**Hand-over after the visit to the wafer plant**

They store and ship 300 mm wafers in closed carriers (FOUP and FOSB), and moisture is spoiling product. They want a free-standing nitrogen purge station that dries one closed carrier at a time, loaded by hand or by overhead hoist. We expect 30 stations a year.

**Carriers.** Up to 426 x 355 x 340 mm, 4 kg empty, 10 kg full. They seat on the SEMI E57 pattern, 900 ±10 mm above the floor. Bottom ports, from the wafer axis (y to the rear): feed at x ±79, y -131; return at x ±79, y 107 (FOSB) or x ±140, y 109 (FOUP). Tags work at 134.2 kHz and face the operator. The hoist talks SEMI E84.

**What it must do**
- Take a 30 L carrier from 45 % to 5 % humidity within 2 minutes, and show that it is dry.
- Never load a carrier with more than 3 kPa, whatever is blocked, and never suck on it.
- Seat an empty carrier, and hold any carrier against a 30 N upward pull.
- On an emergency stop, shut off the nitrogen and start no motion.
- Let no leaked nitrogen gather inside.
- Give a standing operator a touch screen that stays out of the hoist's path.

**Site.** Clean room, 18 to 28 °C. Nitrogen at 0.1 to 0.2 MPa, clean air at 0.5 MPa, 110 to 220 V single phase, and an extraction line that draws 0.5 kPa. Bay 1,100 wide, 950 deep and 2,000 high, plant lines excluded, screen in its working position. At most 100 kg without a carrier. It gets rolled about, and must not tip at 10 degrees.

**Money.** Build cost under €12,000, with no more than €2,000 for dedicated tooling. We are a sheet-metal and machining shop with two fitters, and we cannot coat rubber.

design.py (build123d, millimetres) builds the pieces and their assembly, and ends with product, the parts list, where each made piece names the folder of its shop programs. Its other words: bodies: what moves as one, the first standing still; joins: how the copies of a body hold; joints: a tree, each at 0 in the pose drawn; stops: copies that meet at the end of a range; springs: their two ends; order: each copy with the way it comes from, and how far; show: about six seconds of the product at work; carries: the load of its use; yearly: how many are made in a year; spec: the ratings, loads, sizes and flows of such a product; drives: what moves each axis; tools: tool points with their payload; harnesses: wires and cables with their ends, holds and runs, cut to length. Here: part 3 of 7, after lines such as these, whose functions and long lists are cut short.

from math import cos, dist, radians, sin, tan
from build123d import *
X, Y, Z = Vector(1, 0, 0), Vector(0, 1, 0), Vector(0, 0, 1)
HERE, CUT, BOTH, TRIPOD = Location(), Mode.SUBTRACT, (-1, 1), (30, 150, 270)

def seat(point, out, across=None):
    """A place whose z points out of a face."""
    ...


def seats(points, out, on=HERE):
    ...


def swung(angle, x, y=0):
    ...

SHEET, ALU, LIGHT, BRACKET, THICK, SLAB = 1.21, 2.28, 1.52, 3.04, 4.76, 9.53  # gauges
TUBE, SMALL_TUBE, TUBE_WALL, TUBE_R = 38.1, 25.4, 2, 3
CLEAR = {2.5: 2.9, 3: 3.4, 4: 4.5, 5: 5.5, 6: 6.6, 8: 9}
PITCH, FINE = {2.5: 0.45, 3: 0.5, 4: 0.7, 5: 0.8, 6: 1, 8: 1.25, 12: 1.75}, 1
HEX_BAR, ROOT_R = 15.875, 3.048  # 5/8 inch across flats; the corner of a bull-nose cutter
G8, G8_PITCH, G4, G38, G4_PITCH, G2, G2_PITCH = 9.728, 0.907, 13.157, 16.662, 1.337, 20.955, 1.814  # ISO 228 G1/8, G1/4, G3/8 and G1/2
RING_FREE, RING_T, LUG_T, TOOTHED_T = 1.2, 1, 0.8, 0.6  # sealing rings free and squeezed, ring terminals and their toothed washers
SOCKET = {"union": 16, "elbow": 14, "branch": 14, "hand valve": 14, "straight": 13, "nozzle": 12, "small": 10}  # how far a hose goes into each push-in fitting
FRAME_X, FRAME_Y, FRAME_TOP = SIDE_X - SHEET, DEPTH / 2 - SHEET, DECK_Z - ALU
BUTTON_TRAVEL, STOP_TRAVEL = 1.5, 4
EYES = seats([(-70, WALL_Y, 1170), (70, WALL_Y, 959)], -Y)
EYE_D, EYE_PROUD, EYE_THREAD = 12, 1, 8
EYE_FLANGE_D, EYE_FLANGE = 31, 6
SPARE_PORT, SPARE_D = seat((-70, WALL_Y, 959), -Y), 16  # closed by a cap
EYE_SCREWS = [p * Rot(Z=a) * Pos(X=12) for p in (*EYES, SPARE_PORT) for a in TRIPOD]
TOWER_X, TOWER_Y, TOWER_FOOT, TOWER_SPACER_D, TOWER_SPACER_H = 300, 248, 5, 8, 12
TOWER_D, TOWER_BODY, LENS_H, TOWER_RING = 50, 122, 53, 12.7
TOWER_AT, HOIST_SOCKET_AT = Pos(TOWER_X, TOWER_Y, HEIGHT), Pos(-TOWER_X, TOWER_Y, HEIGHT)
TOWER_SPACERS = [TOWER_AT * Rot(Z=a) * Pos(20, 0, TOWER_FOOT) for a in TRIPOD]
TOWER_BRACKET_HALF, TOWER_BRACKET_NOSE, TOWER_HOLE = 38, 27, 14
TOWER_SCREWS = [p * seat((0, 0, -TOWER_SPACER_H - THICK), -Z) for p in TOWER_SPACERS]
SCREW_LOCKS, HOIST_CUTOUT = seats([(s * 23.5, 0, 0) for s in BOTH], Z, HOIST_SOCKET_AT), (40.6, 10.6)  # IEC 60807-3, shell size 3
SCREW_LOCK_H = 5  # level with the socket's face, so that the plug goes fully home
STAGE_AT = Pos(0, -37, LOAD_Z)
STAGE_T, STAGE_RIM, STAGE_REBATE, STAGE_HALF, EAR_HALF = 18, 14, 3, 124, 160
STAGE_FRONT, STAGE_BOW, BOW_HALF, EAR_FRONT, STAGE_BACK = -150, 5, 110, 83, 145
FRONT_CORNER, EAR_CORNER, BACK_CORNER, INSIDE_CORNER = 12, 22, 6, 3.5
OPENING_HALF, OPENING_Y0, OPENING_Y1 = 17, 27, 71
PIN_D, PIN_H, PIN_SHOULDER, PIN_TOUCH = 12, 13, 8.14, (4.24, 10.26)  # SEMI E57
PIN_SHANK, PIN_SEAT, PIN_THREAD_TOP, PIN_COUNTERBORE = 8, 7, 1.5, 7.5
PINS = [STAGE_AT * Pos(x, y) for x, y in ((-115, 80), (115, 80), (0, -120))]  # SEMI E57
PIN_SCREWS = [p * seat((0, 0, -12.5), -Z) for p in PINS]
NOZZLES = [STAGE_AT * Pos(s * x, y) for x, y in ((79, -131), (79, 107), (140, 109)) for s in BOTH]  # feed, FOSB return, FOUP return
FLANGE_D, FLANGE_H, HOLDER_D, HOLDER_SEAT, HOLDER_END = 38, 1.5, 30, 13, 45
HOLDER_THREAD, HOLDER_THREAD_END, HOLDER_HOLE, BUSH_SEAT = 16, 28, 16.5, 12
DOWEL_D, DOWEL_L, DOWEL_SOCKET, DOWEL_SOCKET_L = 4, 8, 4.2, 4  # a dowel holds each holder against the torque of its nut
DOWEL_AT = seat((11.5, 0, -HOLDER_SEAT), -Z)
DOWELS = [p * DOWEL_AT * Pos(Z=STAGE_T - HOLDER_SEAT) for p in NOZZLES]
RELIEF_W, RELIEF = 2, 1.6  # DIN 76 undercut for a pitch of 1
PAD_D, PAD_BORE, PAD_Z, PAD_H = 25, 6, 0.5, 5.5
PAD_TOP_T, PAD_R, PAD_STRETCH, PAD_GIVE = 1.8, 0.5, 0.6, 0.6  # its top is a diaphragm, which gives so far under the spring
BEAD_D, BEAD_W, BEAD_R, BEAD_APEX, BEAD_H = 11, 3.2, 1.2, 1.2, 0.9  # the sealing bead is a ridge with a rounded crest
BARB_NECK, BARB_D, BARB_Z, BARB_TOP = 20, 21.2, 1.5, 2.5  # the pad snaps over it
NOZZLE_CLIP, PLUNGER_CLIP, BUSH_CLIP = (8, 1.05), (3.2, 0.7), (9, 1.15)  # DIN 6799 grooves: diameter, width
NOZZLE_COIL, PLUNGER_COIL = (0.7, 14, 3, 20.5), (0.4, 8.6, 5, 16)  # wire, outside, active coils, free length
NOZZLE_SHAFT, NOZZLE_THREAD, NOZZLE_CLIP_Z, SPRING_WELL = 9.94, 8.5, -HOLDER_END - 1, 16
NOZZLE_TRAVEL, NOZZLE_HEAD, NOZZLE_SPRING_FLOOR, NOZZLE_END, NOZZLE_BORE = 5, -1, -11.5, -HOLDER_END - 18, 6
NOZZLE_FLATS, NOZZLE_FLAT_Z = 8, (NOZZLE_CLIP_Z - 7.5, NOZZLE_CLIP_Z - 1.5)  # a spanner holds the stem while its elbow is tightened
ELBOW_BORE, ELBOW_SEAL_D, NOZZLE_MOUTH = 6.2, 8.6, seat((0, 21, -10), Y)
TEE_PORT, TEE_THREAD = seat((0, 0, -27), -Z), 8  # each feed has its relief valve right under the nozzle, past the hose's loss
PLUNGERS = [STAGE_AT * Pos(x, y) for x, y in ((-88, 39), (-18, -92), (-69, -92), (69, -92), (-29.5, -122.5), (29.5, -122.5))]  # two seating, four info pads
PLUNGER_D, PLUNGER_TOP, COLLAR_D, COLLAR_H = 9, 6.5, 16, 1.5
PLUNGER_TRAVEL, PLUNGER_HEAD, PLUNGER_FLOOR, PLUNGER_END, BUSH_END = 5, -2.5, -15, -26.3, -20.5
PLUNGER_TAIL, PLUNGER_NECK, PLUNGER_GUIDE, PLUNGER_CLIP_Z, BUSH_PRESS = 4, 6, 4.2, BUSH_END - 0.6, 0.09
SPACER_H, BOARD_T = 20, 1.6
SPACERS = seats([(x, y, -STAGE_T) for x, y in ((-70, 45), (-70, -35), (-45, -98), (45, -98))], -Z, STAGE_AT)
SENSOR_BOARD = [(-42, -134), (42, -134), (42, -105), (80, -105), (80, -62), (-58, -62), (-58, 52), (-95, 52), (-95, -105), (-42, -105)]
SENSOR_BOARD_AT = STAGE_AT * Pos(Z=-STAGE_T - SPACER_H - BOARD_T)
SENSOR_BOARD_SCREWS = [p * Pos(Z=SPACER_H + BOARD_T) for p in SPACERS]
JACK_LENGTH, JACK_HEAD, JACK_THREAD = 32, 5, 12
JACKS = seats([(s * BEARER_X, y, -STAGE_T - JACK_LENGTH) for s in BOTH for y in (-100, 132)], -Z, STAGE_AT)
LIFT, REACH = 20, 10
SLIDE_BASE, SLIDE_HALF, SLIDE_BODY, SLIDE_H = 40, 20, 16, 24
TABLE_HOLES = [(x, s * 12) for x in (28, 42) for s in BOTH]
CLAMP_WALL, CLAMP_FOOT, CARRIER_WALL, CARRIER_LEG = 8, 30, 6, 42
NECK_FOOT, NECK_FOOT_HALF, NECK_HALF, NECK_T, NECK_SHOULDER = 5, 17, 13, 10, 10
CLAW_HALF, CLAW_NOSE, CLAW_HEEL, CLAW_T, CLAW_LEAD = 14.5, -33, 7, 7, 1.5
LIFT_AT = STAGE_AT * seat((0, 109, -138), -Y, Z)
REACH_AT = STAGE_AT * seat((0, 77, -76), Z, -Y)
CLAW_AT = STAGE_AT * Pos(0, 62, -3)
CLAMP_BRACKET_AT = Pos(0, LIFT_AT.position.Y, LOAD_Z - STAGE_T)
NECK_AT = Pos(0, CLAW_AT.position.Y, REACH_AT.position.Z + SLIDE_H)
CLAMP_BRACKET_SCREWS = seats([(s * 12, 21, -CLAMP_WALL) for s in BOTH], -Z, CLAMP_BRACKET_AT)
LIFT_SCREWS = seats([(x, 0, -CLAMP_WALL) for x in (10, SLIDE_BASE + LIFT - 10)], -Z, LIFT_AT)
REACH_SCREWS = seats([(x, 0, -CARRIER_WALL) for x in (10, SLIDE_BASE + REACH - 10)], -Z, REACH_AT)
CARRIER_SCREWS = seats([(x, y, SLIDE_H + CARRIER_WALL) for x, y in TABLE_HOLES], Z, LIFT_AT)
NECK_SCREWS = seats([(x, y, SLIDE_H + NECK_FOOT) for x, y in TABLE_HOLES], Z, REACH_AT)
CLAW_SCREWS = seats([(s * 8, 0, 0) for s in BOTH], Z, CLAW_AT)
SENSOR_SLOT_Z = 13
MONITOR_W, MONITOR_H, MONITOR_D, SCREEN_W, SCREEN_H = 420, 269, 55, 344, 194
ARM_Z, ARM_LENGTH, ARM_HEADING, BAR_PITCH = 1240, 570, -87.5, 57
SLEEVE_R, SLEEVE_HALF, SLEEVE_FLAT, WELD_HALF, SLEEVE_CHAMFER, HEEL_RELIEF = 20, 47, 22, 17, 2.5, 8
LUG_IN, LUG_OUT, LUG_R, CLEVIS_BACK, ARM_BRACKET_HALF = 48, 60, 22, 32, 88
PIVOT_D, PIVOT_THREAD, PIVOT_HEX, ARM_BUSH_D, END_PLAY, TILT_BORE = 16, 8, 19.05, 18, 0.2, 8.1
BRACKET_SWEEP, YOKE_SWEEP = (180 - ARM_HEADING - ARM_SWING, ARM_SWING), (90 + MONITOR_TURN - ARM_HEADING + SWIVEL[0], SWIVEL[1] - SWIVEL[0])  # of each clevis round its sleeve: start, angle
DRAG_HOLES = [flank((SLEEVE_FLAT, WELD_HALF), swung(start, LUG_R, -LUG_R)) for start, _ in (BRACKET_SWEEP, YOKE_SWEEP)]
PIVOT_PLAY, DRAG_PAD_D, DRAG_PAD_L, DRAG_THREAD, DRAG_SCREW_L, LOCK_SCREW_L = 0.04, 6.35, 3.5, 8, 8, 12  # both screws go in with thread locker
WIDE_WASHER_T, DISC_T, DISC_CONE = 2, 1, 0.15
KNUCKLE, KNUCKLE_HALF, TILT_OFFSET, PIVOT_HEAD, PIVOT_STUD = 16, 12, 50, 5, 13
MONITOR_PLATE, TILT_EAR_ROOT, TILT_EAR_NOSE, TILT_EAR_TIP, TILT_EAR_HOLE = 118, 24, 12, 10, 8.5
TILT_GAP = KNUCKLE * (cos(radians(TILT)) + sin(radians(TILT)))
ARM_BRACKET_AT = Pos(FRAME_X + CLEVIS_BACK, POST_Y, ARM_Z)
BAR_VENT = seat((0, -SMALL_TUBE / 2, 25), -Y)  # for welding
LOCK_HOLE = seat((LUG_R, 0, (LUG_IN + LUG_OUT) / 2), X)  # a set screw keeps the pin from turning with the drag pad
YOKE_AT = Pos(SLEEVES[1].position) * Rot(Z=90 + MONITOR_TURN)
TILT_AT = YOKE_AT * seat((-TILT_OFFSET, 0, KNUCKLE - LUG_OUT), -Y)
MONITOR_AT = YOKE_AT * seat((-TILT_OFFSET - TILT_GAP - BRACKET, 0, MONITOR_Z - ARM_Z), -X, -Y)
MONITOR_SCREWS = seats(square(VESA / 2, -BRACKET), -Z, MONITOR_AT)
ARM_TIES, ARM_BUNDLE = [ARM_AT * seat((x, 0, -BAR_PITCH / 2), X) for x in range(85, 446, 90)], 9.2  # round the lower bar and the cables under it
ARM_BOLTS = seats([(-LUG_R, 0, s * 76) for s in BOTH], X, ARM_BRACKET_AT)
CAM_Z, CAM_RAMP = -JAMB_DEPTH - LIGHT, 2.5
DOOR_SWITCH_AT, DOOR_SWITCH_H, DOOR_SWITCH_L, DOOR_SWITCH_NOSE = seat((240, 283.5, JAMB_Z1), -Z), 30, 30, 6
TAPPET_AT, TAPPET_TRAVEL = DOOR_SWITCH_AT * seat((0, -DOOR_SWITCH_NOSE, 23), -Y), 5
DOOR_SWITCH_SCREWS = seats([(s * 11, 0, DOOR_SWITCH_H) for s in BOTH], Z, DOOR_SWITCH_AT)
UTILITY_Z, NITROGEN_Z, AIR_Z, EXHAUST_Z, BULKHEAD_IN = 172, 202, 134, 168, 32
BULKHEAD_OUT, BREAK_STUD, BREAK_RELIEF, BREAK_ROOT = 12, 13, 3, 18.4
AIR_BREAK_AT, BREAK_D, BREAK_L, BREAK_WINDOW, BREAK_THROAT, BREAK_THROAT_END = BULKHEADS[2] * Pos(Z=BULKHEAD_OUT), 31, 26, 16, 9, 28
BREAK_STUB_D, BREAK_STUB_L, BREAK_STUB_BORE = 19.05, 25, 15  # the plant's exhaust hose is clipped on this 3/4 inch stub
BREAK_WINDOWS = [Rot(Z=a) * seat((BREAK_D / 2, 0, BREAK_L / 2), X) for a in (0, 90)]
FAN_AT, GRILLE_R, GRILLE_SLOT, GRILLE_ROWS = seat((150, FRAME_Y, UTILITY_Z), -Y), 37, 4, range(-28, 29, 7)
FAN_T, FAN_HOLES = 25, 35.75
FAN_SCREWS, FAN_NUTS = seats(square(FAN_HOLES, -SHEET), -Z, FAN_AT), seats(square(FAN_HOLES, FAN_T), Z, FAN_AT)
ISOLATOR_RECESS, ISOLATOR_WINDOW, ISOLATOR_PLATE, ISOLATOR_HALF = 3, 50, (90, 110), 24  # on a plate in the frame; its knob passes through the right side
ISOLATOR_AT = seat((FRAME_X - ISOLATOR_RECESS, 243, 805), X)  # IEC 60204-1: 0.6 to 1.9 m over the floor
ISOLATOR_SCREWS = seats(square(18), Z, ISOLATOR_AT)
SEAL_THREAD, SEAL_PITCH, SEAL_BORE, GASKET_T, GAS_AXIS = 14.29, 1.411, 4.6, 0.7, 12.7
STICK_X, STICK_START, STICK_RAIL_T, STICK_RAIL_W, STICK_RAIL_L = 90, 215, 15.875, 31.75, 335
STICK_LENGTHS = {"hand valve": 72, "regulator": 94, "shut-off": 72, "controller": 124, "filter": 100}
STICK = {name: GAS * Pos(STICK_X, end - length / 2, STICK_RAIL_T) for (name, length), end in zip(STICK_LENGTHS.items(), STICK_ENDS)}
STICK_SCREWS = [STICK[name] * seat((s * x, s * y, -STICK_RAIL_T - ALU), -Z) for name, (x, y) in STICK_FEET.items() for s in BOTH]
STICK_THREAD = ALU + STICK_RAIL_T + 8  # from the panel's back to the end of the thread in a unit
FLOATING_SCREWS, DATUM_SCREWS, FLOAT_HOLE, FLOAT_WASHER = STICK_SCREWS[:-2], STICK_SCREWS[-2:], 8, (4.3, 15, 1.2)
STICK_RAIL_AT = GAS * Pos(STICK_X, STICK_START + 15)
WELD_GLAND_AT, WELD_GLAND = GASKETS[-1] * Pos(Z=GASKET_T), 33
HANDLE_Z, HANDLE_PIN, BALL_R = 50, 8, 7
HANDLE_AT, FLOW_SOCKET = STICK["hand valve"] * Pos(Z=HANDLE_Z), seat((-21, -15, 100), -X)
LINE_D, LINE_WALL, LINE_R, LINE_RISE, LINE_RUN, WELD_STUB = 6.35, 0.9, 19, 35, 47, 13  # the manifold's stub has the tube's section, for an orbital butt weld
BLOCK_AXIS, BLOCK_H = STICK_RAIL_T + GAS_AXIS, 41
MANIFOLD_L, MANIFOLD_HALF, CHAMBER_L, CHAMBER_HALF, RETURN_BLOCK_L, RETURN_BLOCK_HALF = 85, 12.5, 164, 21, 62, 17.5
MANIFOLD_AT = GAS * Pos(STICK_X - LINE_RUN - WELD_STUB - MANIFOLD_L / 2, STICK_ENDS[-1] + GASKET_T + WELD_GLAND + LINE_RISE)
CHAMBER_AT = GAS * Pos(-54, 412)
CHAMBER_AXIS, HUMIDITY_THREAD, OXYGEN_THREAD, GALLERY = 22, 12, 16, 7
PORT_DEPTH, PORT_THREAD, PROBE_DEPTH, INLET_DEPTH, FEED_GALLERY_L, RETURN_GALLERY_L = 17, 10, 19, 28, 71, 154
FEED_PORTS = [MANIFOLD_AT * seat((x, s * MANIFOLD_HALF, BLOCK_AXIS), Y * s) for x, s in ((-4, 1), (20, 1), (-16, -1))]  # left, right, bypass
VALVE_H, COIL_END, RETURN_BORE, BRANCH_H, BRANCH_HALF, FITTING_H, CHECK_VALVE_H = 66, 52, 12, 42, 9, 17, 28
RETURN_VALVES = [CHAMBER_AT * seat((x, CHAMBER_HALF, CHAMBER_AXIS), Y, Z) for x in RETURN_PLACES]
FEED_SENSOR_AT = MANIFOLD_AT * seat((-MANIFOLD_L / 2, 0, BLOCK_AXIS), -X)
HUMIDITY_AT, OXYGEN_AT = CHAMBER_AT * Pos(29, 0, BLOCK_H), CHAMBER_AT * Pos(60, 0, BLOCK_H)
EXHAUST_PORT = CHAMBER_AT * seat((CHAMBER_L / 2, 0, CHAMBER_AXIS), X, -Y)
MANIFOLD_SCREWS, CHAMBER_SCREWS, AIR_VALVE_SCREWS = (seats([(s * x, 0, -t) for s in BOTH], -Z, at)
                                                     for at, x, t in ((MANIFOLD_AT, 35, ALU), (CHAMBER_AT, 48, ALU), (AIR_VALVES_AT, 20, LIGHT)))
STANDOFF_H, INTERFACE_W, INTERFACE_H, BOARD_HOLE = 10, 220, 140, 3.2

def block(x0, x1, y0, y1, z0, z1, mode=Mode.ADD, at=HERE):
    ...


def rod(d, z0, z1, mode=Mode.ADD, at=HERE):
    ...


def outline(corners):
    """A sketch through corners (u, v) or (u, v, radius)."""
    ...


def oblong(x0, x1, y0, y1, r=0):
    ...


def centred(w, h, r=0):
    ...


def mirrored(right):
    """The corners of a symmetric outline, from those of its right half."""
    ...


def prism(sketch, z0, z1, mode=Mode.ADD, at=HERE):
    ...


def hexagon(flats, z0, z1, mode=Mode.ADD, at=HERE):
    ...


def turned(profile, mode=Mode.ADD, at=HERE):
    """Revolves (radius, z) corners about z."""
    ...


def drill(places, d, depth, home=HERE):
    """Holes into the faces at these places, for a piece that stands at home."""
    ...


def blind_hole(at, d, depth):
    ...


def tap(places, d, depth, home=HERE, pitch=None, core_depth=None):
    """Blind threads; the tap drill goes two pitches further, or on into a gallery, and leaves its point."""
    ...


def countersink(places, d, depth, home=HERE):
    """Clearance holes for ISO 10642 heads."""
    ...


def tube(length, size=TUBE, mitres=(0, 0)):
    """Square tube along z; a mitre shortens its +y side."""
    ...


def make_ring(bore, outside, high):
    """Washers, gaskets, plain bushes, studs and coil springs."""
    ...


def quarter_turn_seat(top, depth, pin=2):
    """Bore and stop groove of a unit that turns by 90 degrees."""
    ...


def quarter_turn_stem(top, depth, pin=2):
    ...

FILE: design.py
def make_latch_cam():
    with BuildPart() as part:
        prism(oblong(-9, 36, -9, 9, 6), CAM_Z - 4, CAM_Z)
        prism(centred(6.05, 6.05, 1), CAM_Z - 4, CAM_Z, CUT)
        for s in BOTH:  # ramps draw the door in against its seal
            prism(outline([(s * 3, CAM_Z), (s * 9, CAM_Z), (s * 9, CAM_Z - CAM_RAMP)]), 14, 36, CUT, Plane.YZ.location)
    return part.part


def make_door_switch():
    nose = DOOR_SWITCH_AT.inverse() * TAPPET_AT
    with BuildPart() as part:
        prism(oblong(-18, 18, -DOOR_SWITCH_NOSE, DOOR_SWITCH_L - DOOR_SWITCH_NOSE, 2), 0, DOOR_SWITCH_H)
        rod(6.1, -10, 0, CUT, nose)
        rod(9.2, -10, TAPPET_TRAVEL - 8, CUT, nose)
        drill(DOOR_SWITCH_SCREWS, CLEAR[4], DOOR_SWITCH_H, DOOR_SWITCH_AT)
    return part.part


def make_switch_tappet():
    """Pressed in by the shut door."""
    tip = FRAME_Y - LIGHT - TAPPET_AT.position.Y
    with BuildPart() as part:
        turned([(0, tip), (4.5, tip, 1), (4.5, tip - 4), (3, tip - 4), (3, -8), (4.5, -8), (4.5, -10), (0, -10)])
    return part.part


# ================================================================ utility panel's units
def bulkhead_neck(thread, hose):
    """The threaded neck and the socket inside the cabinet."""
    rod(hose + 6, -BULKHEAD_IN, 0)
    rod(thread, -20, 0)
    rod(0.75 * hose, -BULKHEAD_IN, 0, CUT)
    rod(hose, -BULKHEAD_IN, SOCKET["union"] - BULKHEAD_IN, CUT)


def make_bulkhead():
    with BuildPart() as part:
        bulkhead_neck(16, 8)
        hexagon(19, 0, 6)
        rod(14, 6, BULKHEAD_OUT)
        drill([Pos(Z=BULKHEAD_OUT)], 8, SOCKET["union"])
    return part.part


def make_exhaust_bulkhead():
    with BuildPart() as part:
        bulkhead_neck(28, 16)
        hexagon(32, 0, BULKHEAD_OUT)
        drill([Pos(Z=BULKHEAD_OUT)], G2, BREAK_STUD + 2)
    return part.part


def make_air_break():
    """Spent gas crosses an open gap. At a draw of 0.5 kPa the throat takes 90 L/min, and the windows keep the gap within 0.01 kPa of the room."""
    bore, crest, root, body, stub, tip = RETURN_BORE / 2, G2 / 2, BREAK_ROOT / 2, BREAK_D / 2, BREAK_STUB_D / 2, BREAK_L + BREAK_STUB_L
    with BuildPart() as part:
        turned([(0, -BREAK_STUD), (root, -BREAK_STUD), (crest, crest - root - BREAK_STUD), (crest, -BREAK_RELIEF), (root, -BREAK_RELIEF), (root, 0), (body - 0.5, 0), (body, 0.5),
                (body, BREAK_L - 0.5), (body - 0.5, BREAK_L), (stub, BREAK_L), (stub, tip - 2), (stub - 0.7, tip), (0, tip)])
        rod(BREAK_THROAT, -BREAK_STUD, tip, CUT)
        blind_hole(seat((0, 0, -BREAK_STUD), -Z), 2 * bore, BREAK_STUD + BREAK_L / 2)
        blind_hole(Pos(Z=tip), BREAK_STUB_BORE, tip - BREAK_THROAT_END)
        drill(BREAK_WINDOWS, BREAK_WINDOW, BREAK_D)
    return part.part


def make_cable_gland():
    with BuildPart() as part:
        turned([(0, -8), (8, -8), (8, 0), (7.6, 0), (7.6, 5.5), (10.6, 5.5), (10.6, 19), (7.6, 25), (0, 25)])
        hexagon(19, 0, 3.5)
        rod(8.5, -8, 25, CUT)
    return part.part


def make_fan_frame():
    with BuildPart() as part:
        prism(centred(80, 80, 4), 0, FAN_T)
        rod(76, 0, FAN_T, CUT)
        for d in (62, 48):  # finger guard
            rod(d + 2, 23, 25)
            rod(d - 2, 23, 25, CUT)
        rod(34, 22, 25)
        for a in (0, 90):
            block(-39, 39, -1.5, 1.5, 23, 25, at=Rot(Z=a))
        turned([(0, 22), (4, 22), (4, 10), (6, 10), (6, 7), (0, 7)])
        drill(FAN_NUTS, CLEAR[4], FAN_T, FAN_AT)
    return part.part


def make_fan_rotor():
    with BuildPart() as part:
        rod(32, 3, 21.9)
        for k in range(7):
            block(13, 35.5, -10, 10, -0.5, 0.5, at=Rot(Z=k * 360 / 7) * Pos(Z=12) * Rot(X=50))
        turned([(0, 22), (4.05, 22), (4.05, 10.1), (6.1, 10.1), (6.1, 6.9), (0, 6.9)], CUT)
    return part.part


def hoist_contact(n):
    """IEC 60807-3, female: on the mating face, with the long row on top, contact 1 is at the right."""
    return Pos((7 - n) * 2.77, 1.42) if n <= 13 else Pos((19.5 - n) * 2.77, -1.42)


def make_hoist_socket():
    with BuildPart() as part:
        prism(centred(53, 12.6, 1), -SHEET - 6, -SHEET)
        prism(centred(40, 10, 2), -16, -SHEET)
        prism(outline(mirrored([(18, -4, 2), (19.4, 4, 2)])), -SHEET, 5)
        drill([hoist_contact(n) * Pos(Z=5) for n in range(1, 26)], 1.1, 5)
        drill(SCREW_LOCKS, 3, 8, HOIST_SOCKET_AT)
    return part.part


def make_screw_lock():
    with BuildPart() as part:
        hexagon(4.75, 0, SCREW_LOCK_H)
        rod(3, -6, 0)
        rod(2.84, 1.5, SCREW_LOCK_H, CUT)  # 4-40 UNC
    return part.part


def data_socket(at):  # IEC 60603-7
    prism(outline(mirrored([(5.95, 3.4), (5.95, -3.4), (3.05, -3.4), (3.05, -5), (2, -5), (2, -6.5)])), -13, 0, CUT, at)


def make_network_socket():
    with BuildPart() as part:
        rod(28, 0, 4)
        rod(22, -30, 0)
        data_socket(Pos(Z=4))
        data_socket(seat((0, 0, -30), -Z))
    return part.part


def make_isolator():
    with BuildPart() as part:
        prism(centred(2 * ISOLATOR_HALF, 2 * ISOLATOR_HALF, 3), -55, -BRACKET)
        rod(22, -BRACKET, 4)
        quarter_turn_seat(4, 20)
        drill(ISOLATOR_SCREWS, 4, 12, ISOLATOR_AT)
    return part.part


def make_isolator_knob():
    with BuildPart() as part:
        rod(38, 4, 10)
        prism(centred(9, 44, 4), 10, 26)
        rod(7, -5, 5, CUT, seat((0, 14, 18), X))  # padlock eye
        quarter_turn_stem(4, 19)
    return part.part


# ================================================================ controls, wall sensors and tower
def push_guide(travel):
    turned([(0, 7), (2.55, 7), (2.55, -8), (4.1, -8), (4.1, -10 - travel), (0, -10 - travel)], CUT)


def make_button_body():
    with BuildPart() as part:
        turned([(0, -32), (8.5, -32), (8.5, -22), (9.5, -22), (9.5, 0), (11.25, 0), (11.25, 0.8), (9.8, 2), (8.25, 2), (8.25, -3.5), (0, -3.5)])
        push_guide(BUTTON_TRAVEL)
    return part.part


def make_button_lamp():
    with BuildPart() as part:
        rod(16.5, -3.5, 1.8)
        rod(12.7, -3.5, 1.8, CUT)
    return part.part


def make_button_cap():
    with BuildPart() as part:
        turned([(0, 2), (6.25, 2, 0.5), (6.25, -1.5), (2.5, -1.5), (2.5, -8), (4, -8), (4, -10), (0, -10)])
    return part.part


def make_stop_body():
    with BuildPart() as part:
        turned([(0, -42), (10.5, -42), (10.5, -18), (11, -18), (11, 0), (14.5, 0), (14.5, 5), (13.5, 6), (0, 6)])
        push_guide(STOP_TRAVEL)
        rod(18.2, 0.5, 6, CUT)
    return part.part


def make_stop_head():
    with BuildPart() as part:
        turned([(0, 21), (8, 21), (16.5, 20, 2), (16.5, 12), (9, 10.5), (9, 5), (2.5, 5), (2.5, -8), (4, -8), (4, -10), (0, -10)])
    return part.part


def wall_flange(d, proud):
    """A spigot through the wall, on a flange that three screws draw against its back."""
    spigot, flange, back = d / 2, EYE_FLANGE_D / 2, -ALU - EYE_FLANGE
    turned([(0, proud), (spigot - 0.5, proud), (spigot, proud - 0.5), (spigot, -ALU), (flange - 0.5, -ALU), (flange, -ALU - 0.5), (flange, back), (0, back)])
    drill(EYE_SCREWS[:3], 2.5, ALU + EYE_FLANGE, EYES[0])


def make_sensor_mount():
    with BuildPart() as part:
        wall_flange(EYE_D, EYE_PROUD)
        rod(EYE_THREAD, -ALU - EYE_FLANGE, EYE_PROUD, CUT)
    return part.part


def make_blanking_cap():
    with BuildPart() as part:
        wall_flange(SPARE_D, 0)
    return part.part


def make_presence_sensor():
    with BuildPart() as part:
        turned([(0, 5.5), (2.8, 5.5), (2.8, 6), (4, 6), (4, -30), (3, -30), (3, -38), (0, -38)])
    return part.part


def make_tower_foot():
    with BuildPart() as part:
        rod(TOWER_D - 4, 0, TOWER_FOOT)
        rod(TOWER_HOLE, 0, TOWER_FOOT, CUT)
        drill(TOWER_SPACERS, TOWER_SPACER_D + 0.4, TOWER_FOOT, TOWER_AT)
    return part.part


def make_tower_base():
    with BuildPart() as part:
        turned([(0, TOWER_FOOT), (TOWER_D / 2, TOWER_FOOT, 0.8), (TOWER_D / 2, TOWER_BODY), (0, TOWER_BODY)])
        rod(TOWER_HOLE - 0.4, -5, TOWER_FOOT)  # lead-through
        for z in range(70, 91, 5):  # buzzer
            block(-10, 10, -TOWER_D / 2, 4 - TOWER_D / 2, z, z + 2, CUT)
        drill(TOWER_SCREWS, 4, 28, TOWER_AT)
    return part.part


def make_tower_lens():
    return make_ring(TOWER_D - 5, TOWER_D, LENS_H)


def make_tower_lid():
    with BuildPart() as part:
        turned([(0, 0), (TOWER_D / 2, 0), (TOWER_D / 2, 11, 3), (0, 11)])
    return part.part


# ================================================================ stage
def make_stage_plate():
    with BuildPart() as part:
        for inset, deep in ((0, STAGE_RIM), (STAGE_REBATE, STAGE_T)):
            x, ear = STAGE_HALF - inset, EAR_HALF - inset
            prism(outline(mirrored([(x, STAGE_FRONT + inset, FRONT_CORNER - inset), (x, EAR_FRONT + inset, INSIDE_CORNER + inset),
                                    (ear, EAR_FRONT + inset, EAR_CORNER - inset), (ear, STAGE_BACK - inset, BACK_CORNER - inset)])), -deep, 0)
        with BuildSketch(Plane.XY.offset(-STAGE_RIM)):
            with BuildLine():
                bow = ThreePointArc((-BOW_HALF, STAGE_FRONT), (0, STAGE_FRONT - STAGE_BOW), (BOW_HALF, STAGE_FRONT))
                Line(bow @ 1, bow @ 0)
            make_face()
        extrude(amount=STAGE_RIM, dir=Z)
        prism(oblong(-OPENING_HALF, OPENING_HALF, OPENING_Y0, OPENING_Y1, INSIDE_CORNER), -STAGE_T, 0, CUT)
        for places, d, depth in ((NOZZLES, HOLDER_D, HOLDER_SEAT + 0.5), (NOZZLES, HOLDER_HOLE, STAGE_T), (PLUNGERS, BUSH_SEAT, STAGE_T), (DOWELS, DOWEL_D, DOWEL_L),
                                 (PINS, PIN_SHANK, PIN_SEAT), (PINS, PIN_SHANK - 0.2, PIN_SEAT + 1), (PINS, CLEAR[4], STAGE_T),
                                 ([p * Rot(X=180) for p in PIN_SCREWS], PIN_COUNTERBORE, 6)):
            drill(places, d, depth, STAGE_AT)
        for places, d, depth in ((JACKS, 5, JACK_LENGTH + 10), (CLAMP_BRACKET_SCREWS, 5, CLAMP_WALL + 10), (SPACERS, 3, 8)):
            tap(places, d, depth, STAGE_AT)
    return part.part


def make_locating_pin():
    """SEMI E57: the R15 flank bears on the carrier's 45 degree groove."""
    shank = PIN_SHANK / 2 - 0.01
    with BuildPart() as part:
        with BuildSketch(Plane.XZ):
            with BuildLine():
                flank = ThreePointArc((PIN_D / 2, PIN_SHOULDER), PIN_TOUCH, (0.5, PIN_H))
                Polyline(flank @ 1, (0, PIN_H), (0, 0.5 - PIN_SEAT), (shank - 0.4, 0.5 - PIN_SEAT), (shank, 1.2 - PIN_SEAT), (shank, 0), (PIN_D / 2, 0), flank @ 0)
            make_face()
        revolve(axis=Axis.Z)
        tap([seat((0, 0, -PIN_SEAT), -Z)], 4, PIN_SEAT + PIN_THREAD_TOP)
    return part.part


def make_jack_post():  # levels the stage
    crest, root = JACK_THREAD / 2, (JACK_THREAD - RELIEF) / 2
    with BuildPart() as part:
        hexagon(HEX_BAR, -JACK_HEAD, 0)
        turned([(0, -JACK_HEAD), (root, -JACK_HEAD), (root, -JACK_HEAD - RELIEF_W), (crest, -JACK_HEAD - RELIEF_W),
                (crest, RELIEF / 2 - JACK_LENGTH), (root, -JACK_LENGTH), (0, -JACK_LENGTH)])
        rod(CLEAR[6], -JACK_LENGTH, 0, CUT)
    return part.part


def make_nozzle_holder():
    body, well, floor = HOLDER_D / 2 - 0.05, PAD_D / 2 + 0.5, NOZZLE_HEAD - NOZZLE_TRAVEL
    crest, root, bore = HOLDER_THREAD / 2, (HOLDER_THREAD - RELIEF) / 2, BUSH_SEAT / 2
    with BuildPart() as part:
        turned([(well + 0.3, FLANGE_H), (FLANGE_D / 2 - 0.7, FLANGE_H), (FLANGE_D / 2, FLANGE_H - 0.7), (FLANGE_D / 2, 0), (body, 0),
                (body, 0.5 - HOLDER_SEAT), (body - 0.5, -HOLDER_SEAT), (root, -HOLDER_SEAT), (root, -HOLDER_SEAT - RELIEF_W), (crest, -HOLDER_SEAT - RELIEF_W),
                (crest, RELIEF / 2 - HOLDER_THREAD_END), (root, -HOLDER_THREAD_END), (root, -HOLDER_END), (bore + 0.4, -HOLDER_END), (bore, 1 - HOLDER_END),
                (bore, NOZZLE_SPRING_FLOOR - 0.5), (bore + 0.2, NOZZLE_SPRING_FLOOR), (SPRING_WELL / 2, NOZZLE_SPRING_FLOOR), (SPRING_WELL / 2, floor), (well, floor), (well, FLANGE_H - 0.3)])
        blind_hole(DOWEL_AT, DOWEL_SOCKET, DOWEL_SOCKET_L)
    return part.part


def make_nozzle_stem():
    bore, shaft, groove, clip = NOZZLE_BORE / 2, NOZZLE_SHAFT / 2, NOZZLE_CLIP[0] / 2, NOZZLE_CLIP_Z
    barb = [(bore, BARB_TOP), (BARB_NECK / 2 - 0.5, BARB_TOP), (BARB_D / 2, BARB_Z + 0.3), (BARB_D / 2, BARB_Z), (BARB_NECK / 2, BARB_Z), (BARB_NECK / 2, 0)]
    with BuildPart() as part:
        turned([*[(r, PAD_Z + z) for r, z in barb], (PAD_D / 2, PAD_Z), (PAD_D / 2, NOZZLE_HEAD + 0.3), (PAD_D / 2 - 0.3, NOZZLE_HEAD),
                (shaft, NOZZLE_HEAD), (shaft, clip + NOZZLE_CLIP[1]), (groove, clip + NOZZLE_CLIP[1]), (groove, clip),
                (G8 / 2, clip), (G8 / 2, NOZZLE_END + 0.7), (G8 / 2 - 0.7, NOZZLE_END), (bore, NOZZLE_END)])
        for s in BOTH:
            block(s * NOZZLE_FLATS / 2, s * G8, -G8, G8, *NOZZLE_FLAT_Z, CUT)
    return part.part


def coil(sizes, fitted):
    wire, outside, *_ = sizes
    return make_ring(outside - 2 * wire, outside, fitted)


def make_nozzle_spring():  # 3 N raised and 4.2 N seated, of which the nozzle's weight takes 0.7 to 0.8
    return coil(NOZZLE_COIL, NOZZLE_HEAD - NOZZLE_SPRING_FLOOR)


def make_plunger_spring():  # 0.3 to 0.7 N
    return coil(PLUNGER_COIL, PLUNGER_HEAD - PLUNGER_FLOOR)


def make_nozzle_pad():
    """A soft cap, stretched over the stem's barb. The spring presses its bead on the carrier's port with 3.5 N, the diaphragm lets it follow
    a port that is 1.5 degrees out of square, and gas under the diaphragm presses it on."""
    # A PTFE-filled compound in place of a slip coat: six beads drag with 6.3 N at a friction of 0.3, and an empty carrier centres with 9 N
    wall, grip, groove, bore, under = (PAD_D - PAD_STRETCH) / 2, (BARB_NECK - PAD_STRETCH) / 2, BARB_D / 2, PAD_BORE / 2, PAD_H - PAD_TOP_T
    bead = [((BEAD_D + BEAD_W) / 2, PAD_H, PAD_R), (BEAD_D / 2, PAD_H + BEAD_APEX, BEAD_R), ((BEAD_D - BEAD_W) / 2, PAD_H, PAD_R)]
    inside = [(bore, PAD_H), (bore, under), (grip - 0.5, under), (groove, BARB_TOP), (groove, BARB_Z), (grip, BARB_Z - 0.2)]
    with BuildPart() as part:
        turned([(wall, 0), (wall, PAD_H, 2 * PAD_R), *bead, *[(*corner, PAD_R) for corner in inside], (grip, 0, PAD_R)])
    return part.part


def nozzle_fitting(hose, flats):
    _, reach, low = NOZZLE_MOUTH.position
    hexagon(flats, -2, 7)
    rod(hose + 6, low - hose / 2 - 4, -2)
    rod(hose + 5, -reach, 0, at=NOZZLE_MOUTH)
    rod(G8, 0, 7, CUT)
    rod(ELBOW_SEAL_D, -RING_T, 0, CUT)
    rod(ELBOW_BORE, low - hose / 2, 0, CUT)
    drill([NOZZLE_MOUTH], hose - 2, reach)
    drill([NOZZLE_MOUTH], hose, SOCKET["nozzle"])


def make_return_elbow():
    with BuildPart() as part:
        nozzle_fitting(10, 17)
    return part.part


def make_nozzle_elbow():
    with BuildPart() as part:
        nozzle_fitting(6, 14)
        rod(16, -TEE_THREAD - 3, 0, at=TEE_PORT)
        drill([TEE_PORT], G8, TEE_THREAD)
        drill([TEE_PORT], ELBOW_BORE, -TEE_PORT.position.Z)
    return part.part


def make_plunger_bush():
    bore, guide, body, tail = PLUNGER_D / 2 + 0.15, PLUNGER_GUIDE / 2, (BUSH_SEAT + BUSH_PRESS) / 2, BUSH_SEAT / 2 - 0.4
    groove, clip = BUSH_CLIP[0] / 2, -STAGE_T - BUSH_CLIP[1]
    with BuildPart() as part:
        turned([(bore, COLLAR_H), (COLLAR_D / 2 - 0.5, COLLAR_H), (COLLAR_D / 2, COLLAR_H - 0.5), (COLLAR_D / 2, 0), (body, 0), (body, 1 - STAGE_T),
                (tail, -STAGE_T), (groove, -STAGE_T), (groove, clip), (tail, clip), (tail, BUSH_END), (guide, BUSH_END), (guide, PLUNGER_FLOOR), (bore, PLUNGER_FLOOR)])
    return part.part

def make_plunger():
    shoulder, clip = PLUNGER_FLOOR + PLUNGER_TRAVEL, PLUNGER_CLIP_Z
    neck, tail, groove = PLUNGER_NECK / 2, PLUNGER_TAIL / 2, PLUNGER_CLIP[0] / 2
    with BuildPart() as part:
        turned([(0, PLUNGER_TOP), (PLUNGER_D / 2, PLUNGER_TOP, 1), (PLUNGER_D / 2, PLUNGER_HEAD), (neck, PLUNGER_HEAD), (neck, shoulder), (tail, shoulder),
                (tail, clip + PLUNGER_CLIP[1]), (groove, clip + PLUNGER_CLIP[1]), (groove, clip), (tail, clip),
                (tail, PLUNGER_END + 0.4), (tail - 0.4, PLUNGER_END), (0, PLUNGER_END)])
    return part.part


def make_sensor_board():
    with BuildPart() as part:
        prism(outline([(x, y, 2) for x, y in SENSOR_BOARD]), 0, BOARD_T)
        drill(SENSOR_BOARD_SCREWS, BOARD_HOLE, BOARD_T, SENSOR_BOARD_AT)
    return part.part


def make_slot_sensor():  # the plunger's tip breaks its beam 0.8 mm before the carrier is seated
    with BuildPart() as part:
        block(-3, 3, -7, 7, 0, 10)
        block(-3, 3, -2.5, 2.5, 2.5, 10, CUT)
    return part.part


# ================================================================ carrier clamp
def make_slide_body(stroke):
    length = SLIDE_BASE + stroke
    with BuildPart() as part:
        block(0, length, -SLIDE_HALF, SLIDE_HALF, 0, SLIDE_BODY)
        block(0, length, -5, 5, SLIDE_BODY, SLIDE_BODY + 4)
        for bore in seats([(0, s * 9, 8) for s in BOTH], X):
            rod(8, 8, 14 + stroke, CUT, bore)
            rod(4.06, 8, length, CUT, bore)
        for x in (10, length - 10):
            rod(4, 0, 9, CUT, Pos(x))
            drill([seat((x, SLIDE_HALF, 8), Y)], 5, 5)
        for s in BOTH:
            block(0, length, s * (SLIDE_HALF - 3), s * SLIDE_HALF, SENSOR_SLOT_Z - 1.5, SENSOR_SLOT_Z + 1.5, CUT)
    return part.part


def make_stroke_sensor():
    with BuildPart() as part:
        block(-11, 11, -1.5, 1.5, -3, 0)
        prism(centred(22, 5, 1), 0, 4)
    return part.part


def make_slide_table(stroke):
    end = SLIDE_BASE + stroke + 0.5
    with BuildPart() as part:
        block(0, end, -SLIDE_HALF, SLIDE_HALF, SLIDE_BODY + 0.5, SLIDE_H)
        block(0, end, -5.03, 5.03, SLIDE_BODY, SLIDE_BODY + 4.03, CUT)
        block(end, end + 6, -SLIDE_HALF, SLIDE_HALF, 1, SLIDE_H)
        for bore in seats([(0, s * 9, 8) for s in BOTH], X):
            rod(7.94, 8, 14, at=bore)
            rod(4, 14, end, at=bore)
        drill([Pos(x, y, SLIDE_H) for x, y in TABLE_HOLES], 3, 6.5)
    return part.part


def make_speed_controller():
    branch = seat((0, 0, 9), X)
    with BuildPart() as part:
        turned([(0, -4), (2.5, -4), (2.5, 0), (3.5, 0), (3.5, 3), (4.8, 3), (4.8, 15), (1.5, 15), (1.5, 18), (3.5, 18), (3.5, 22), (0, 22)])
        hexagon(8, 0, 3)
        rod(8.4, 0, 17, at=branch)
        rod(2.5, -4, 11, CUT)
        rod(2.2, 0, 17, CUT, branch)
        drill([branch * Pos(Z=17)], 4, SOCKET["small"])
    return part.part


def make_clamp_bracket():
    drop = LIFT_AT.position.Z - CLAMP_BRACKET_AT.position.Z
    with BuildPart() as part:
        prism(outline([(0, 0), (0, drop), (CLAMP_WALL, drop), (CLAMP_WALL, -CLAMP_WALL, ROOT_R), (CLAMP_FOOT, -CLAMP_WALL), (CLAMP_FOOT, 0)]),
              -SLIDE_HALF, SLIDE_HALF, at=Plane.YZ.location)
        drill(CLAMP_BRACKET_SCREWS, CLEAR[5], CLAMP_WALL, CLAMP_BRACKET_AT)
        drill(LIFT_SCREWS, CLEAR[4], CLAMP_WALL, CLAMP_BRACKET_AT)
    return part.part


def make_clamp_carrier():
    back, front = REACH_AT.position.Y - LIFT_AT.position.Y + SLIDE_H, SLIDE_BASE + REACH
    with BuildPart() as part:
        prism(outline([(back, 0), (back, -CARRIER_LEG), (back + CARRIER_WALL, -CARRIER_LEG), (back + CARRIER_WALL, -CARRIER_WALL, ROOT_R),
                       (front, -CARRIER_WALL), (front, 0)]), -SLIDE_HALF, SLIDE_HALF, at=Plane.XZ.location)
        drill(CARRIER_SCREWS, CLEAR[3], CARRIER_WALL, REACH_AT)
        drill(REACH_SCREWS, CLEAR[4], CARRIER_WALL, REACH_AT)
    return part.part


def make_claw_neck():
    high, half = CLAW_AT.position.Z - CLAW_T - NECK_AT.position.Z, NECK_T / 2
    with BuildPart() as part:
        prism(outline([(half, 0), (half, high), (-half, high), (-half, NECK_FOOT, ROOT_R), (CLAW_NOSE, NECK_FOOT), (CLAW_NOSE, 0)]),
              -NECK_FOOT_HALF, NECK_FOOT_HALF, at=Plane.YZ.location)
        for s in BOTH:
            prism(outline([(s * NECK_HALF, high), (s * NECK_HALF, NECK_SHOULDER, ROOT_R), (s * SLIDE_HALF, NECK_SHOULDER), (s * SLIDE_HALF, high)]),
                  -half, half, CUT, Plane.XZ.location)
        drill(NECK_SCREWS, CLEAR[3], NECK_FOOT, NECK_AT)
        tap(CLAW_SCREWS, 3, CLAW_T + 10, NECK_AT)
    return part.part


def make_claw():
    with BuildPart() as part:
        prism(oblong(-CLAW_HALF, CLAW_HALF, CLAW_NOSE, CLAW_HEEL, 2), -CLAW_T, 0)
        prism(outline([(0, CLAW_LEAD), (0, 0), (CLAW_LEAD, 0)]), -CLAW_HALF - 0.5, CLAW_HALF + 0.5, CUT, Plane.YZ.location * Pos(CLAW_NOSE, -CLAW_T))  # lead-in
        countersink(CLAW_SCREWS, 3, CLAW_T, CLAW_AT)
    return part.part


# ================================================================ monitor and arm
def clevis(half):
    """Two lugs on a back."""
    upper = LUG_IN + END_PLAY
    heel = [(-LUG_R, half), (-LUG_R, LUG_OUT, ROOT_R)] if half > LUG_OUT else []
    top = [(-CLEVIS_BACK, half), *heel, (0, LUG_OUT)]
    jaws = [(0, upper), (-LUG_R, upper, ROOT_R), (-LUG_R, -LUG_IN, ROOT_R), (0, -LUG_IN)]
    prism(outline(top + jaws + [(c[0], -c[1], *c[2:]) for c in reversed(top)]), -LUG_R, LUG_R, at=Plane.XZ.location)
    rod(2 * LUG_R, upper, LUG_OUT)
    rod(2 * LUG_R, -LUG_OUT, -LUG_IN)
    rod(PIVOT_D, -LUG_OUT, LUG_OUT, CUT)
    drill([LOCK_HOLE], 6, LUG_R)


def make_arm_bracket():
    with BuildPart() as part:
        clevis(ARM_BRACKET_HALF)
        drill(ARM_BOLTS, CLEAR[8], CLEVIS_BACK - LUG_R, ARM_BRACKET_AT)
    return part.part


def make_monitor_yoke():
    with BuildPart() as part:
        clevis(LUG_OUT)
        block(-TILT_OFFSET - KNUCKLE, -CLEVIS_BACK, -KNUCKLE_HALF, KNUCKLE_HALF, -LUG_OUT, 2 * KNUCKLE - LUG_OUT)
        rod(TILT_BORE, -KNUCKLE_HALF, KNUCKLE_HALF, CUT, YOKE_AT.inverse() * TILT_AT)
    return part.part


def arm_sleeve(start, angle, drag_hole):
    """A round nose between two flat heels; the back of the clevis meets one at each end of its swing."""
    def corner(turn, x, y=0, r=0):
        p = swung(turn, x, y)
        return p.X, p.Y, r

    heel = (LUG_R * cos(radians(HEEL_RELIEF)) - SLEEVE_R) / sin(radians(HEEL_RELIEF))
    nose = corner(start + angle / 2, SLEEVE_R / cos(radians(angle / 2 - HEEL_RELIEF)), r=SLEEVE_R)
    with BuildPart() as part:
        prism(outline([(SLEEVE_FLAT, -WELD_HALF), (SLEEVE_FLAT, WELD_HALF), corner(start, LUG_R, -LUG_R), corner(start, LUG_R, -heel), nose,
                       corner(start + angle, LUG_R, heel), corner(start + angle, LUG_R, LUG_R)]), -SLEEVE_HALF, SLEEVE_HALF)
        chamfer(part.faces().filter_by(Plane.XY).edges(), SLEEVE_CHAMFER)
        rod(ARM_BUSH_D, -SLEEVE_HALF, SLEEVE_HALF, CUT)
        drill([drag_hole], DRAG_THREAD, drag_hole.position.length)
    return part.part


def make_inner_arm_sleeve():
    return arm_sleeve(*BRACKET_SWEEP, DRAG_HOLES[0])


def make_outer_arm_sleeve():
    return arm_sleeve(*YOKE_SWEEP, DRAG_HOLES[1])


def make_arm_bar():
    with BuildPart() as part:
        tube(ARM_LENGTH - 2 * SLEEVE_FLAT, SMALL_TUBE)
        drill([BAR_VENT], 3, TUBE_WALL)
    return part.part


def make_arm_tie():
    half, r = SMALL_TUBE / 2, ARM_BUNDLE / 2
    with BuildPart() as part:
        for t, mode in ((1, Mode.ADD), (0, CUT)):
            tip = -half - r - (r + t) / cos(radians(45))
            right = [(half + t, tip + half + t, TUBE_R + t), (half + t, half + t, TUBE_R + t)]
            prism(outline([(0, tip, r + t), *mirrored(right)]), -1.8, 1.8, mode)
        prism(oblong(2, 9, half + 0.5, half + 5.5, 1), -3, 3)
    return part.part


def make_arm_bush():
    bore, body = PIVOT_D / 2, ARM_BUSH_D / 2
    with BuildPart() as part:
        turned([(bore, 1), (12, 1), (12, 0), (body, 0), (body, -16), (bore, -16)])
    return part.part


def make_disc_spring():
    """DIN 2093, 20 x 8.2 x 1, pressed from a free height of 1.55."""
    with BuildPart() as part:
        turned([(4.1, DISC_CONE), (10, 0), (10, DISC_T), (4.1, DISC_T + DISC_CONE)])
    return part.part


def make_drag_pad():  # its screw presses it on the pivot pin
    return make_ring(0, DRAG_PAD_D, DRAG_PAD_L)


def make_pivot_pin():
    shaft, crest, root = (PIVOT_D - PIVOT_PLAY) / 2, PIVOT_THREAD / 2, PIVOT_THREAD / 2 - 1
    relief, tip = -LUG_OUT - 2 * PITCH[PIVOT_THREAD], -LUG_OUT - PIVOT_STUD
    with BuildPart() as part:
        turned([(0, LUG_OUT), (shaft, LUG_OUT), (shaft, 0.6 - LUG_OUT), (PIVOT_D / 2 - 0.3, -LUG_OUT), (root, -LUG_OUT), (root, relief), (crest, relief),
                (crest, tip + 1), (root, tip), (0, tip)])
        hexagon(PIVOT_HEX, LUG_OUT, LUG_OUT + PIVOT_HEAD)
    return part.part


def make_monitor_plate():
    with BuildPart() as part:
        prism(centred(MONITOR_PLATE, MONITOR_PLATE, 8), -BRACKET, 0)
        drill(MONITOR_SCREWS, CLEAR[4], BRACKET, MONITOR_AT)
    return part.part


def make_tilt_ear():
    with BuildPart() as part:
        prism(outline([(-TILT_GAP, -TILT_EAR_ROOT), *[(TILT_EAR_NOSE, s * TILT_EAR_TIP, TILT_EAR_TIP) for s in BOTH], (-TILT_GAP, TILT_EAR_ROOT)]), 0, BRACKET)
        rod(TILT_EAR_HOLE, 0, BRACKET, CUT)
    return part.part


def make_touch_computer():
    bezel = MONITOR_D - 10
    with BuildPart() as part:
        prism(centred(MONITOR_W, MONITOR_H, 4), bezel, MONITOR_D)
        chamfer(part.edges().group_by(Axis.Z)[-1], 1)
        prism(centred(SCREEN_W, SCREEN_H), MONITOR_D - 2, MONITOR_D, CUT)
        prism(centred(MONITOR_W - 30, MONITOR_H - 30, 12), 0, bezel)  # case, cooling grooves and socket bay
        chamfer(part.edges().group_by(Axis.Z)[0], 6)
        for x in range(80, 171, 10):
            for s in BOTH:
                block(s * x - 2, s * x + 2, -60, 100, 0, 4, CUT)
        block(-150, 150, -MONITOR_H / 2, -75, 0, 28, CUT)
        drill(MONITOR_SCREWS, 4, BRACKET + 9, MONITOR_AT)
    return part.part


def make_screen():
    with BuildPart() as part:
        prism(centred(SCREEN_W, SCREEN_H), MONITOR_D - 2, MONITOR_D - 0.2)
    return part.part


# ================================================================ gas panel
def seal_end(name, way):
    """The seal plane at a stick unit's outlet (1) or inlet (-1)."""
    return seat((0, way * STICK_LENGTHS[name] / 2, GAS_AXIS), Y * way)


def face_seals(name, inlet, outlet):
    """A unit's two ends, as 1/4 face seals or an 8 mm push-in socket, and the passage between them."""
    half = STICK_LENGTHS[name] / 2
    for way, kind in ((-1, inlet), (1, outlet)):
        at = seal_end(name, way)
        rod(8.9, -half, 0, at=at)
        if kind == "male":
            rod(12.2, -4.8, 0, at=at)
            rod(SEAL_THREAD, -15.7, -4.8, at=at)
            hexagon(15.9, -22, -15.7, at=at)
        elif kind == "female":
            hexagon(19.05, -7.9, 12.7, at=at)
            rod(SEAL_THREAD, 0, 12.7, CUT, at)
        else:
            hexagon(16, -20, -4, at=at)
            rod(14, -4, 0, at=at)
            rod(8, -SOCKET["hand valve"], 0, CUT, at)
    rod(SEAL_BORE, -2 * half, 0, CUT, seal_end(name, 1))


def make_hand_valve():
    with BuildPart() as part:
        block(-14, 14, -14, 14, 0, 26)
        hexagon(22, 26, 36)
        rod(21, 36, HANDLE_Z)
        face_seals("hand valve", "push-in", "female")
        quarter_turn_seat(HANDLE_Z, HANDLE_Z - GAS_AXIS, HANDLE_PIN)
        with Locations((0, 0, GAS_AXIS)):
            Sphere(BALL_R + 0.03, mode=CUT)
        drill(STICK_SCREWS, 4, STICK_THREAD, STICK["hand valve"])
    return part.part


def make_valve_handle():
    with BuildPart() as part:
        rod(24, 0, 12)
        prism(oblong(-5, 5, -38, 0, 3), 3, 12)
        rod(6, 3, 12, CUT, Pos(Y=-31))  # padlock eye
        quarter_turn_stem(0, HANDLE_Z - GAS_AXIS, HANDLE_PIN)
        with Locations((0, 0, GAS_AXIS - HANDLE_Z)):
            Sphere(BALL_R)
            Cylinder(SEAL_BORE / 2, 3 * BALL_R, rotation=(90, 0, 0), mode=CUT)
    return part.part


def gauge(at):
    """A 40 mm pressure gauge on its stem, with ten divisions and the hand at half scale."""
    hexagon(12, -17, 0, at=at)
    turned([(0, 0), (21, 0, 3), (21, 22), (19, 22), (19, 20), (0, 20)], at=at)
    for angle in range(-45, 226, 27):
        block(14, 18, -0.3, 0.3, 19.7, 20, CUT, at * Rot(Z=angle))
    prism(outline([(-1, -4), (1, -4), (0, 13)]), 20, 20.6, at=at)


def make_regulator():
    with BuildPart() as part:
        turned([(0, 0), (20, 0), (20, 40), (14, 50), (14, 66), (21, 66), (21, 88, 4), (0, 88)])
        drill([Rot(Z=a) * Pos(23, 0, 88) for a in range(15, 360, 30)], 7, 22)  # the knob's flutes
        gauge(seat((32, 0, 24), X))
        face_seals("regulator", "male", "male")
        drill(STICK_SCREWS, 4, STICK_THREAD, STICK["regulator"])
    return part.part


def make_shut_off_valve():
    with BuildPart() as part:
        block(-14, 14, -14, 14, 0, 26)
        rod(16, 26, 68)
        prism(centred(30, 30, 5), 30, 64)
        face_seals("shut-off", "female", "female")
        drill(STICK_SCREWS, 4, STICK_THREAD, STICK["shut-off"])
    return part.part


def make_flow_controller():
    with BuildPart() as part:
        block(-14, 14, -40, 40, 0, 26)
        prism(centred(30, 80, 3), 26, 120)
        prism(centred(17, 9, 2), -6, 0, at=FLOW_SOCKET)  # D-sub 9
        face_seals("controller", "male", "male")
        drill(STICK_SCREWS, 4, STICK_THREAD, STICK["controller"])
    return part.part


def make_gas_filter():
    with BuildPart() as part:
        turned([(0, -32), (12, -32, 3), (12, 26, 3), (0, 26)], at=seat((0, 0, GAS_AXIS), Y))
        face_seals("filter", "female", "male")
    return part.part


def make_weld_gland():
    with BuildPart() as part:
        turned([(SEAL_BORE / 2, 0), (5.7, 0), (5.7, 2.5), (6.3, 2.5), (6.3, 4.8), (4.45, 4.8), (4.45, 22), (LINE_D / 2, 22), (LINE_D / 2, WELD_GLAND), (SEAL_BORE / 2, WELD_GLAND)])
    return part.part


def make_seal_nut():
    with BuildPart() as part:
        hexagon(19.05, -12.7, 7.9)
        rod(SEAL_THREAD, -12.7, 4.8, CUT)
        rod(9.1, 4.8, 7.9, CUT)
    return part.part


def make_feed_line():
    with BuildPart() as part:
        with BuildLine(Plane.XZ) as path:
            FilletPolyline((0, 0), (0, LINE_RISE), (-LINE_RUN, LINE_RISE), radius=LINE_R)
        with BuildSketch():
            Circle(LINE_D / 2)
            Circle(LINE_D / 2 - LINE_WALL, mode=CUT)
        sweep(path=path.line)
    return part.part


def make_stick_rail():
    with BuildPart() as part:
        block(-STICK_RAIL_W / 2, STICK_RAIL_W / 2, 0, STICK_RAIL_L, 0, STICK_RAIL_T)
        drill(DATUM_SCREWS, CLEAR[4], ALU + STICK_RAIL_T, STICK_RAIL_AT)
        drill(FLOATING_SCREWS, FLOAT_HOLE, ALU + STICK_RAIL_T, STICK_RAIL_AT)
    return part.part


def make_feed_manifold():
    inlet = seat((MANIFOLD_L / 2 + WELD_STUB, 0, BLOCK_AXIS), X)
    with BuildPart() as part:
        block(-MANIFOLD_L / 2, MANIFOLD_L / 2, -MANIFOLD_HALF, MANIFOLD_HALF, 0, BLOCK_H)
        rod(LINE_D, -WELD_STUB, 0, at=inlet)
        drill([inlet], SEAL_BORE, INLET_DEPTH)
        tap([FEED_SENSOR_AT, *FEED_PORTS], G8, 7.5, MANIFOLD_AT, G8_PITCH, PORT_DEPTH)
        blind_hole(MANIFOLD_AT.inverse() * FEED_SENSOR_AT, GALLERY, FEED_GALLERY_L)
        tap(MANIFOLD_SCREWS, 4, ALU + 8, MANIFOLD_AT)
    return part.part


def make_sensor_chamber():
    with BuildPart() as part:
        block(-CHAMBER_L / 2, CHAMBER_L / 2, -CHAMBER_HALF, CHAMBER_HALF, 0, BLOCK_H)
        tap([EXHAUST_PORT], G2, 12, CHAMBER_AT, G2_PITCH, RETURN_GALLERY_L)
        tap(RETURN_VALVES[:1], G4, PORT_THREAD, CHAMBER_AT, G4_PITCH, PORT_DEPTH)
        tap(RETURN_VALVES[1:], G38, PORT_THREAD, CHAMBER_AT, G4_PITCH, PORT_DEPTH)
        tap([HUMIDITY_AT], HUMIDITY_THREAD, 8, CHAMBER_AT, FINE, PROBE_DEPTH)
        tap([OXYGEN_AT], OXYGEN_THREAD, 8, CHAMBER_AT, FINE, PROBE_DEPTH)
        tap(CHAMBER_SCREWS, 4, ALU + 7, CHAMBER_AT)
    return part.part
